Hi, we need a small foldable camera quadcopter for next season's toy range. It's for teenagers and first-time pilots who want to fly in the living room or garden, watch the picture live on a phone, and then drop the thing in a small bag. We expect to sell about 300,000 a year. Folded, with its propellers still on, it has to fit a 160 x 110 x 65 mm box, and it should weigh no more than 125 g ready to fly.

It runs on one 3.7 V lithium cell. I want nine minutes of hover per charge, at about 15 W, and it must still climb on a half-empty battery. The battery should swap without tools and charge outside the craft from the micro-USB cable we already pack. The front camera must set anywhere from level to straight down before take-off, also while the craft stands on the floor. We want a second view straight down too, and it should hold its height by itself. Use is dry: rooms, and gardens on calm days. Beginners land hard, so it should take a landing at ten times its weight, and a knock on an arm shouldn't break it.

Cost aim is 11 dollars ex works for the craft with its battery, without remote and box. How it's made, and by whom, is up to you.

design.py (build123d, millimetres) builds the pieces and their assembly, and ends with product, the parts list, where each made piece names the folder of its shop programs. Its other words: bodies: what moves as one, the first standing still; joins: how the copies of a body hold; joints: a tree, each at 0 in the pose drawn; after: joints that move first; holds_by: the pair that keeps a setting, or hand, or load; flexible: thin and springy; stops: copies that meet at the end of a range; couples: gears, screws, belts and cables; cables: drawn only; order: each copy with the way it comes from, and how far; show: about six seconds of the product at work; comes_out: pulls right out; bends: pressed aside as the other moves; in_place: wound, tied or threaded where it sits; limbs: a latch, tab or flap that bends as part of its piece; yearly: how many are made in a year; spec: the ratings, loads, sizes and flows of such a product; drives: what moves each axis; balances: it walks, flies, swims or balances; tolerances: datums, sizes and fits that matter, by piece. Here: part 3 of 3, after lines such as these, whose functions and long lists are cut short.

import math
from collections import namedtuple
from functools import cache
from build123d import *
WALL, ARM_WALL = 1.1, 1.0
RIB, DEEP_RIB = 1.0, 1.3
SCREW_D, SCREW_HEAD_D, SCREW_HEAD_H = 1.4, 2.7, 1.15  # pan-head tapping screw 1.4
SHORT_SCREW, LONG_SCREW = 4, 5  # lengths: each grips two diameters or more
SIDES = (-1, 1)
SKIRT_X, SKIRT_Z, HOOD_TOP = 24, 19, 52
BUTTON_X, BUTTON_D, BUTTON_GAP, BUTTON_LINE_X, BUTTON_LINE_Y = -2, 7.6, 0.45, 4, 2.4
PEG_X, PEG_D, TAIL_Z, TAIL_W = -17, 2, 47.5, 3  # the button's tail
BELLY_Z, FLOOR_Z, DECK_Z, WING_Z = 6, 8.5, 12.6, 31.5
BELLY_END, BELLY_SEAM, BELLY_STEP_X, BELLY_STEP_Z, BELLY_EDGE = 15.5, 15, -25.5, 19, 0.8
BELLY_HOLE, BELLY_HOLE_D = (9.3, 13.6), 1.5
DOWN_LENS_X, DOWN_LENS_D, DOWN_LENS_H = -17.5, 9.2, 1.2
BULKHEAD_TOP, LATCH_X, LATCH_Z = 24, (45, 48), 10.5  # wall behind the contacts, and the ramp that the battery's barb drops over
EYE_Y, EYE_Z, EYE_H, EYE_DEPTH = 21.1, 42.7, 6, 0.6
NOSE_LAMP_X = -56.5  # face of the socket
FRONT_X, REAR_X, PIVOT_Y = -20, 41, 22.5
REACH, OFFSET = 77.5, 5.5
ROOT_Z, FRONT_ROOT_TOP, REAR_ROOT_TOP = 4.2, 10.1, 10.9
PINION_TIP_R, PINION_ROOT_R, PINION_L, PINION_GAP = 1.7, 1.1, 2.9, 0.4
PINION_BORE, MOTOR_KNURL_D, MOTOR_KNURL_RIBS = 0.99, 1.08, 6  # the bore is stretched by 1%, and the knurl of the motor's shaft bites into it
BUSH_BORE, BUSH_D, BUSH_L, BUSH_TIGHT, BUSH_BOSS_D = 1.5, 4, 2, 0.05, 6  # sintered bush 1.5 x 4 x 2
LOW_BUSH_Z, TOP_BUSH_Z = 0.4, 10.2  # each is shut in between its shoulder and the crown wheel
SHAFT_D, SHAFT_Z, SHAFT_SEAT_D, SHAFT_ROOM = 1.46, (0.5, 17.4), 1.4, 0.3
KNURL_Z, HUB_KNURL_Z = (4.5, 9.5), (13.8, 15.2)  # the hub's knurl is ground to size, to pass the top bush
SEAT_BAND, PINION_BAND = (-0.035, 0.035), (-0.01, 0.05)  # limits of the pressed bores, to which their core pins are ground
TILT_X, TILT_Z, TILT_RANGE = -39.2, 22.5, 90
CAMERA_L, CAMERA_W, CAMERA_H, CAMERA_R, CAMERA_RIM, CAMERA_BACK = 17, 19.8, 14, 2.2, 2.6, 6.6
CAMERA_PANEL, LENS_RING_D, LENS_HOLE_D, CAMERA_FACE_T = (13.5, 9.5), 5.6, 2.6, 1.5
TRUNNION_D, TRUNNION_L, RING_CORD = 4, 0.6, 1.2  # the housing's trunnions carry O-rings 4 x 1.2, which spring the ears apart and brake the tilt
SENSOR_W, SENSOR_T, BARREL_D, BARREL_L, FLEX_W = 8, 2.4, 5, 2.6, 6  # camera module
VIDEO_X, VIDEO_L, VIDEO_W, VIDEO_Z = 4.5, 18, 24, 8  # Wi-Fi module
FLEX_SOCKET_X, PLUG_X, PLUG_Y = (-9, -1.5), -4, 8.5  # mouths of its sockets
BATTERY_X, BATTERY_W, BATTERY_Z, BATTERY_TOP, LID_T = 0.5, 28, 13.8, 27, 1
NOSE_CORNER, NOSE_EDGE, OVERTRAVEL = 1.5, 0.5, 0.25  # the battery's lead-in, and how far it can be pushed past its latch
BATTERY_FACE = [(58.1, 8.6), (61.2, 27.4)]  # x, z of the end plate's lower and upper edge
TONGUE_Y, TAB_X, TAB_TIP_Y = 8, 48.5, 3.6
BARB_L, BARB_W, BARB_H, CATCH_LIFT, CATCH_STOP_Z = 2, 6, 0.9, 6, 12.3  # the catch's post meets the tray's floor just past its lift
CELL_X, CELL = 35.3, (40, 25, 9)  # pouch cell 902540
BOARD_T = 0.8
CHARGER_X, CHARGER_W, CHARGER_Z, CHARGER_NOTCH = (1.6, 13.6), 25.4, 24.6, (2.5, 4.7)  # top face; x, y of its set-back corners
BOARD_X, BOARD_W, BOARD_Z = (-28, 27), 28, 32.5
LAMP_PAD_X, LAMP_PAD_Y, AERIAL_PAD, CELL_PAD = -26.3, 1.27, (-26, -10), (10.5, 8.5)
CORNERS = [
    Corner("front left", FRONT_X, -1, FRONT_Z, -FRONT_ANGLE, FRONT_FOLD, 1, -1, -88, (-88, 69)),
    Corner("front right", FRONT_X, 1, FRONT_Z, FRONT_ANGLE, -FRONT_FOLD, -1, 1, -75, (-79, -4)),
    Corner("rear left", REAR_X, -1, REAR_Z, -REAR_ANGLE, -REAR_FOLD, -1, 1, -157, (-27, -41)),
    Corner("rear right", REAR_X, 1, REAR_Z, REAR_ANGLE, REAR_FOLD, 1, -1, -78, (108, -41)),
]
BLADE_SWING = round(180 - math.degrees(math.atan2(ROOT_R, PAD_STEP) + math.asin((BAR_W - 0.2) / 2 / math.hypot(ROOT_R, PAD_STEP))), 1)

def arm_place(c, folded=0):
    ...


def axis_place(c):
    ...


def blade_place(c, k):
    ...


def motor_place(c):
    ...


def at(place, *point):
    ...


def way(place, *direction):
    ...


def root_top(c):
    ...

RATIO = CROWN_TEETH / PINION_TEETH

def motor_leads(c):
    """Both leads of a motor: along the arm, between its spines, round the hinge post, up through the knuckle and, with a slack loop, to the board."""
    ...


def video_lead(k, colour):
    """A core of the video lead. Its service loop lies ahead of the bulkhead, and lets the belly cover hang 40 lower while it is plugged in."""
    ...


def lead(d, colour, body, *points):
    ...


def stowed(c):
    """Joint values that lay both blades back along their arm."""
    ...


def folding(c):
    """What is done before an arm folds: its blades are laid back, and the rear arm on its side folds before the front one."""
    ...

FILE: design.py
def copies(c):
    """The names of a corner's pieces."""
    n, title = CORNERS.index(c) + 1, c.name.capitalize()
    kind, first = "AB"[c.spin < 0], 1 + 2 * (c.x == REAR_X)
    named = {key: f"{key.capitalize()}-{n}" for key in ("motor can", "motor armature", "pinion", "crown wheel", "rotor shaft", "hub", "hub plate", "hub screw", "detent leaf", "strain relief")}
    return named | {"arm": f"{title} arm-1", "cover": f"{title} cover-1", "top bush": f"Bush-{2 * n - 1}", "low bush": f"Bush-{2 * n}", "screws": [f"Arm screw-{4 * n - k}" for k in range(4)], "blades": [f"Blade {kind}-{first + k}" for k in (0, 1)]}


def put(names, direction=None, travel=30):
    return {"put": [names] if isinstance(names, str) else list(names)} | ({"from": direction, "travel": travel} if direction else {})


def group(name, *steps):
    return {"group": name, "steps": list(steps)}


def arm_steps(c):
    p, outward = copies(c), way(arm_place(c), 1, 0, 0)
    return group(
        f"{c.name} arm", put(p["arm"]), put(p["top bush"], DOWN),
        group(f"{c.name} wheel", put(p["crown wheel"]), put(p["rotor shaft"], DOWN)), put(f"@{c.name} wheel", DOWN),
        group(f"{c.name} motor", put([p["motor can"], p["motor armature"]]), put(p["pinion"], outward, 10)), put(f"@{c.name} motor", DOWN),
        group(f"{c.name} cover", put(p["cover"]), put(p["low bush"], UP)), put(f"@{c.name} cover", DOWN), put(p["screws"], DOWN, 40),
        put(p["hub"], UP), put(p["blades"], UP), put(p["hub plate"], UP), put(p["hub screw"], UP))


def moulded(name, material="ABS", finish="#1c1c1e plastic", **more):
    return {name: {"folder": name.lower().replace(" ", "_"), "material": material, "finish": finish, **more}}


def pressed_bore(x, z, d, band=SEAT_BAND):
    return {"features": [{"at": (x, 0, z), "d": d, "size": band}]}


UP, DOWN, FORE, AFT = (0, 0, 1), (0, 0, -1), (-1, 0, 0), (1, 0, 0)
ON_BOARD = BOARD_Z + BOARD_T
MOTOR = "coreless brushed motor 816, 3.7 V 7 W, 53000 rpm without load, knurled shaft"
PARTS = {c.name: copies(c) for c in CORNERS}
SPIN_UP = [{f"{c.name} rotor": c.spin * turn for c in CORNERS} for turn in (180, 1800)]

product = {
    "name": "Folding camera quadcopter",
    "yearly": 300000,
    "pieces": {
        **moulded("Lower shell"), **moulded("Top shell"), **moulded("Button"), **moulded("Nose insert"), **moulded("Belly cover"),
        **moulded("Strip window", "PC", "#28489c plastic"), **moulded("Tail window", "PC", "#28489c plastic"),
        **{name: piece for c in CORNERS for half in ("arm", "cover") for name, piece in moulded(f"{c.name.capitalize()} {half}").items()},
        **moulded("Detent leaf", "acetal (POM)", flexible=True),
        **moulded("Pinion", "acetal (POM)", "white plastic"), **moulded("Crown wheel", "PA6", "white plastic"),
        **moulded("Hub", "PA6"), **moulded("Hub plate", "PA6"), **moulded("Blade A", "PP"), **moulded("Blade B", "PP"),
        **moulded("Camera housing"), **moulded("Camera back"), **moulded("Camera knob"), **moulded("Battery tray"), **moulded("Battery lid"),
        "Rotor shaft": {"folder": "rotor_shaft", "material": "stainless steel 304", "finish": "stainless steel"},
        "Battery contact": {"folder": "battery_contact", "material": "phosphor bronze", "finish": "gold", "flexible": True},
        "Battery terminal": {"folder": "battery_terminal", "material": "brass C260", "finish": "gold"},
        "Barometer frame": {"folder": "barometer_frame", "material": "foam", "finish": "dark grey foam"},
        "Barometer foam": {"folder": "barometer_foam", "material": "foam", "finish": "dark grey foam"},
        "Cell pad": {"folder": "cell_pad", "material": "foam", "finish": "dark grey foam"},
        "Flight board": {"folder": "flight_board", "material": "FR4", "finish": "green plastic"},
        "Battery board": {"folder": "battery_board", "material": "FR4", "finish": "green plastic"},
        "Motor can": {"bought": MOTOR, "material": "steel", "finish": "nickel", "grams": 3.3},
        "Motor armature": {"bought": MOTOR, "material": "steel", "finish": "copper", "grams": 0.7},
        "Bush": {"bought": "oil-filled sintered bronze bush 1.5 x 4 x 2", "material": "sintered bronze", "finish": "bronze", "grams": 0.14},
        "Camera": {"bought": "CMOS camera module 8 x 8 with flex lead, 3 V 0.1 W", "material": "plastic", "finish": "black plastic", "grams": 0.4},
        "Video module": {"bought": "Wi-Fi video module for two cameras, 3 to 4.2 V 0.8 W", "material": "FR4", "finish": "green plastic", "grams": 2.2},
        "Video plug": {"bought": "JST SH plug, 4 poles, 1 A", "material": "PA6", "finish": "white plastic", "grams": 0.06},
        "Cell": {"bought": "LiPo pouch cell 902540, 3.7 V 850 mAh 25 C, with protection circuit and thermistor built in", "material": "aluminium", "finish": "aluminium", "grams": 18},
        "Strain relief": {"bought": "hot-melt resin", "material": "resin", "finish": "white plastic", "grams": 0.02},
        "Motor fuse": {"bought": "fast chip fuse 1206, 2 A, opens within 5 s at 4 A", "material": "FR4", "finish": "white plastic", "grams": 0.01},
        "Friction ring": {"bought": f"ORING {TRUNNION_D}x{RING_CORD}", "finish": "black rubber"},
        "Lamp": {"bought": "LED 3", "finish": "clear"},
        "Body screw": {"bought": f"TAPPING {SCREW_D}x{LONG_SCREW}", "finish": "blackened steel"},
        "Board screw": {"bought": f"TAPPING {SCREW_D}x{SHORT_SCREW}", "finish": "nickel"},
        "Arm screw": {"bought": f"TAPPING {SCREW_D}x{LONG_SCREW}", "finish": "nickel"},
        "Hub screw": {"bought": f"TAPPING {SCREW_D}x{SHORT_SCREW}", "finish": "nickel"},
    },
    "bodies": {
        "frame": ["Lower shell-1"],
        **{f"{n} arm": [p["arm"], p["cover"], p["motor can"], p["top bush"], p["low bush"], *p["screws"]] for n, p in PARTS.items()},
        **{f"{n} rotor": [p["rotor shaft"], p["crown wheel"], p["hub"], p["hub plate"], p["hub screw"]] for n, p in PARTS.items()},
        **{f"{n} motor": [p["motor armature"], p["pinion"]] for n, p in PARTS.items()},
        **{f"{n} blade {k + 1}": [p["blades"][k]] for n, p in PARTS.items() for k in (0, 1)},
        "camera": ["Camera housing-1", "Camera back-1", "Camera-1"],
        "battery": ["Battery tray-1", "Battery lid-1", "Battery board-1", "Battery terminal-1", "Battery terminal-2", "Cell-1", "Cell pad-1"],
    },
    "joins": [
        *[[p[a], p[b], "press"] for p in PARTS.values() for a, b in (("top bush", "arm"), ("low bush", "cover"), ("motor can", "arm"), ("pinion", "motor armature"), ("crown wheel", "rotor shaft"), ("hub", "rotor shaft"))],
        *[[p["detent leaf"], "Lower shell-1", "press"] for p in PARTS.values()],
        ["Button-1", "Top shell-1", "glue"], ["Strip window-1", "Top shell-1", "glue"], ["Tail window-1", "Top shell-1", "glue"], ["Lamp-1", "Nose insert-1", "glue"],
        *[[f"Battery {part}-{k}", board, "solder"] for part, board in (("contact", "Flight board-1"), ("terminal", "Battery board-1")) for k in (1, 2)],
        *[[f"Motor fuse-{k}", "Flight board-1", "solder"] for k in range(1, 5)],
        ["Barometer frame-1", "Flight board-1", "glue"], ["Barometer foam-1", "Barometer frame-1", "glue"],
        *[[p["strain relief"], "Flight board-1", "glue"] for p in PARTS.values()],
        ["Belly cover-1", "Lower shell-1", "snap"], ["Camera knob-1", "Belly cover-1", "glue"], ["Camera knob-2", "Belly cover-1", "glue"],
        ["Camera-2", "Belly cover-1", "glue"], ["Video module-1", "Belly cover-1", "glue"], ["Video plug-1", "Video module-1", "press"],
        ["Camera-1", "Camera housing-1", "glue"], ["Camera back-1", "Camera housing-1", "glue"],
        ["Battery lid-1", "Battery tray-1", "weld"], ["Cell-1", "Battery tray-1", "glue"], ["Cell pad-1", "Cell-1", "glue"],  # an ultrasonic weld, and adhesive tape
    ],
    "joints": [
        *[{"name": f"{c.name} fold", "type": "hinge", "on": "frame", "moves": f"{c.name} arm", "at": (c.x, c.side * PIVOT_Y, c.z + (ROOT_Z + root_top(c)) / 2), "axis": UP, "range": sorted((0, c.fold)), "after": folding(c), "holds_by": [PARTS[c.name]["detent leaf"], PARTS[c.name]["arm"]]} for c in CORNERS],
        *[{"name": f"{c.name} rotor", "type": "hinge", "on": f"{c.name} arm", "moves": f"{c.name} rotor", "at": at(axis_place(c), 0, 0, TOP_BUSH_Z), "axis": UP} for c in CORNERS],
        *[{"name": f"{c.name} motor", "type": "hinge", "on": f"{c.name} arm", "moves": f"{c.name} motor", "at": at(motor_place(c), 0, 0, 0), "axis": way(motor_place(c), *UP)} for c in CORNERS],
        *[{"name": f"{c.name} blade {k + 1}", "type": "hinge", "on": f"{c.name} rotor", "moves": f"{c.name} blade {k + 1}", "at": at(blade_place(c, k), 0, 0, 0), "axis": UP, "range": [s * BLADE_SWING - c.blades[k] for s in SIDES], "after": {f"{c.name} blade {2 - k}": -c.blades[1 - k]}, "holds_by": "load"} for c in CORNERS for k in (0, 1)],
        {"name": "camera tilt", "type": "hinge", "on": "frame", "moves": "camera", "at": (TILT_X, 0, TILT_Z), "axis": (0, -1, 0), "range": [0, TILT_RANGE], "holds_by": ["Friction ring-1", "Camera housing-1"]},
        {"name": "battery", "type": "slide", "on": "frame", "moves": "battery", "at": (CELL_X, 0, BATTERY_Z), "axis": AFT, "range": [-OVERTRAVEL, 62], "comes_out": True, "after": {"battery catch": CATCH_LIFT}, "holds_by": ["Battery tray-1", "Lower shell-1"]},
    ],
    "limbs": [
        {"name": "battery catch", "of": "Battery tray-1", "box": [(LATCH_X[0] - BARB_L - 1, -TONGUE_Y - 0.2, FLOOR_Z - 2), (BATTERY_FACE[0][0] - 1.4, TONGUE_Y + 0.2, CATCH_STOP_Z + 0.3)], "at": (BATTERY_FACE[0][0] - 1.4, 0, FLOOR_Z + 0.65), "axis": (0, 1, 0), "range": [0, CATCH_LIFT]},
        {"name": "button", "of": "Button-1", "box": [(PEG_X + 3, -BUTTON_D, ON_BOARD), (BUTTON_X + BUTTON_D, BUTTON_D, HOOD_TOP)], "at": (PEG_X + 3, 0, TAIL_Z + RIB / 2), "axis": (0, 1, 0), "range": [0, 2.6]},
    ],
    "stops": [
        *[{"joint": f"{c.name} fold", "at": end, "between": [PARTS[c.name]["cover"], "Top shell-1" if end and c.x == FRONT_X else "Lower shell-1"]} for c in CORNERS for end in (0, c.fold)],
        *[{"joint": f"{c.name} blade {k + 1}", "at": s * BLADE_SWING - c.blades[k], "between": [PARTS[c.name]["blades"][k], PARTS[c.name]["hub"]]} for c in CORNERS for k in (0, 1) for s in SIDES],
        {"joint": "camera tilt", "at": 0, "between": ["Camera housing-1", "Lower shell-1"]},
        {"joint": "camera tilt", "at": TILT_RANGE, "between": ["Camera housing-1", "Belly cover-1"]},
        {"joint": "battery", "at": -OVERTRAVEL, "between": ["Battery tray-1", "Lower shell-1"]},
    ],
    "couples": [{"follows": f"{n} motor", "drive": f"{n} rotor", "ratio": RATIO, "between": [p["pinion"], p["crown wheel"]]} for n, p in PARTS.items()],
    "bends": [[p["detent leaf"], p["arm"]] for p in PARTS.values()] + [[f"Battery contact-{k}", f"Battery terminal-{k}"] for k in (1, 2)],
    # Each rotor lifts 0.29 N at 5,900 rpm with 3.1 mN m and 1.26 A (hover). With 0.07 ohm in cell and contacts and 0.12 in each motor's fuse, leads and transistor,
    # full throttle gives 0.42 N at 7,100 rpm and 1.8 A from a full cell, and 0.36 N at 3.8 V, where the rail stays over 3.3 V. The peak is the torque of a spin-up.
    "drives": [{"joint": f"{n} rotor", "by": [p["motor can"], p["motor armature"]], "rated": 0.0031, "peak": 0.005, "speed": 42600} for n, p in PARTS.items()],
    "balances": True,
    # Motors, 3.7 V, 2 A each at the peak: 28 AWG pairs from the transistors Q1 to Q4 (5.7 A), each with a flyback diode and a gate pull-down.
    # The fuses F1 to F4 (2 A) lie between each flyback diode and its motor, where they carry the winding's whole current.
    # Switched 3.7 V, 0.35 A from Q6, which the button SW1 turns on and the controller holds on through Q7: regulator, lamps and video module.
    # 3.0 V, 60 mA from the regulator U5: controller, gyro, barometer and receiver, all on the board, and the receiver's aerial.
    # Lamps, 3.7 V, 7 mA each: two on the board, under the strip and facing the tail window, and a pair of leads to the nose, all switched by Q5.
    # Video module, 3.7 V, 0.25 A: four cores (supply, ground, the controller's two UART lines) to its plug; flex leads from it to both cameras, and its aerial.
    # Stop: the button SW1 pulls all four gates down through diodes, and after a long press the controller lets go of Q6; so does a reset by its watchdog.
    # A blocked rotor: the controller reads the cell's current on the shunt R18, and drops the gates at 2 A more than the throttle asks. There are no brakes or encoders.
    # At half throttle a blocked motor takes only 1.3 A from the cell, which neither this limit nor the fuse surely stops: that cut-off is still open.
    "cables": [
        *[cable for c in CORNERS for cable in motor_leads(c)],
        *[lead(0.5, colour, "frame", ((NOSE_LAMP_X + 5, s * LAMP_PAD_Y, EYE_Z + 0.6), AFT), ((-32, s * LAMP_PAD_Y, 40), AFT), ((LAMP_PAD_X, s * LAMP_PAD_Y, ON_BOARD), DOWN)) for s, colour in zip(SIDES, ("black", "red"))],
        *[video_lead(k, colour) for k, colour in enumerate(("red", "black", "yellow", "white"))],
        lead(0.6, "white", "frame", ((*AERIAL_PAD, ON_BOARD), UP), ((AERIAL_PAD[0] - 6, AERIAL_PAD[1], 39), FORE), ((-50, AERIAL_PAD[1] - 2, 42), FORE)),
        lead(0.7, "grey", "frame", ((BELLY_HOLE[0], VIDEO_W / 2 - 1.2, VIDEO_Z + BOARD_T + 0.7), (0, 1, 0)), ((*BELLY_HOLE, BELLY_Z + WALL / 2), DOWN), ((BELLY_HOLE[0], BELLY_HOLE[1] - 2.6, BELLY_Z - 2), (0, -1, 0)), ((11.5, 2, BELLY_Z - 0.5), (0.2, -1, 0)), ((14, -6, BELLY_Z - 0.5), (0.3, -1, 0))),
        lead(0.2, "black", "frame", ((DOWN_LENS_X + SENSOR_W / 2, 0, BELLY_Z + BARREL_L + SENSOR_T - 0.3), AFT), ((-9.5, 0, VIDEO_Z + 0.4), AFT), ((VIDEO_X + FLEX_SOCKET_X[0], 0, VIDEO_Z + 1.4), AFT)),
        # The nose camera's flex hangs in a loop under its back, which the tilt takes up, and passes over the second camera.
        lead(0.2, "black", "frame", ("camera", (TILT_X - CAMERA_L + CAMERA_FACE_T + BARREL_L + SENSOR_T, 0, TILT_Z - 3), AFT), ("camera", (TILT_X - 3, 0, TILT_Z), AFT),
             ("camera", (TILT_X + CAMERA_RIM + RIB / 2, 0, TILT_Z - 4), DOWN), ("camera", (TILT_X + CAMERA_RIM + RIB / 2, 0, TILT_Z - CAMERA_H / 2), DOWN),
             ((-33.6, 0, 12.8), AFT), ((-31, 0, 15.5), UP), ((-29.2, 0, BELLY_STEP_Z - 1), AFT), ((-27.2, 0, 14.5), DOWN), ((-24, 0, 11.8), AFT), ((-5, 0, 11.8), AFT), ((VIDEO_X + FLEX_SOCKET_X[1], 0, VIDEO_Z + 1.4), AFT)),
        *[lead(1.1, colour, "battery", ((CELL_X - CELL[0] / 2, s * CELL_PAD[1], 18.5), FORE), ((CELL_PAD[0], s * CELL_PAD[1], CHARGER_Z - BOARD_T), UP)) for s, colour in zip(SIDES, ("black", "red"))],
    ],
    "order": [
        put("Lower shell-1"),
        put([p["detent leaf"] for p in PARTS.values()], UP, 45),
        group("flight board", put("Flight board-1"), put([f"Motor fuse-{k}" for k in range(1, 5)], UP), put(["Battery contact-1", "Battery contact-2"], DOWN), put("Barometer frame-1", UP), put("Barometer foam-1", UP)),
        put("@flight board", UP), put([f"Board screw-{k}" for k in range(1, 5)], UP),
        *[step for c in reversed(CORNERS) for step in (arm_steps(c), put(f"@{c.name} arm", UP, 50))],
        put([p["strain relief"] for p in PARTS.values()]) | {"in_place": "poured"},  # after the leads are soldered
        group("nose", put("Nose insert-1"), put("Lamp-1", AFT)), put("@nose", UP),
        group("top", put("Top shell-1"), put(["Button-1", "Strip window-1"], DOWN, 40), {"put": ["Tail window-1"], "path": [(-6, 0, 0), (0, 0, -30)]}),
        put("@top", UP, 45), put([f"Body screw-{k}" for k in range(1, 7)], DOWN, 45),
        group("belly", put("Belly cover-1"), put(["Camera-2", "Video module-1"], UP), {"put": ["Video plug-1"], "path": [(-4, 0, 0), (0, 0, 25)]},
              group("camera", put("Camera housing-1"), put("Camera-1", AFT), put("Camera back-1", AFT), put("Friction ring-1", (0, -1, 0)), put("Friction ring-2", (0, 1, 0))),
              put("@camera", FORE), put("Camera knob-1", (0, -1, 0)), put("Camera knob-2", (0, 1, 0))),
        put("@belly", DOWN),  # the plug goes in last, while the cover hangs under the shell on the lead's service loop
        group("battery", put("Battery tray-1"), group("charger", put("Battery board-1"), put(["Battery terminal-1", "Battery terminal-2"], UP)),
              put("Cell-1", UP), put("@charger", UP), put("Cell pad-1", UP), put("Battery lid-1", UP)),
        put("@battery", AFT, 65),
    ],
    "show": [
        {"move": SPIN_UP[0] | {f"{c.name} blade {k + 1}": -c.blades[k] for c in CORNERS for k in (0, 1)}, "seconds": 1},
        {"light": True, "move": SPIN_UP[1] | {"camera tilt": TILT_RANGE}, "seconds": 2.5, "steady": True},
        {"move": {name: value + c.spin * 2160 * name.endswith("rotor") for c in CORNERS for name, value in stowed(c).items()} | {"camera tilt": 0}, "seconds": 1},
        {"move": {f"{c.name} fold": c.fold for c in CORNERS[2:]}, "seconds": 1},
        {"move": {f"{c.name} fold": c.fold for c in CORNERS[:2]}, "seconds": 1},
    ],
    "tolerances": {
        "Hub": pressed_bore(0, sum(HUB_KNURL_Z) / 2, SHAFT_SEAT_D),
        "Crown wheel": pressed_bore(0, sum(KNURL_Z) / 2, SHAFT_SEAT_D),
        "Pinion": pressed_bore(0, PINION_L / 2, PINION_BORE, PINION_BAND),
        **{f"{c.name.capitalize()} {half}": pressed_bore(REACH, z + BUSH_L / 2, BUSH_D - BUSH_TIGHT) for c in CORNERS for half, z in (("arm", TOP_BUSH_Z), ("cover", LOW_BUSH_Z))},
    },
    "spec": {"grams": 117, "size": [None, None, 55], "volts": 3.7, "watts": 20, "run_hours": 0.15},
}
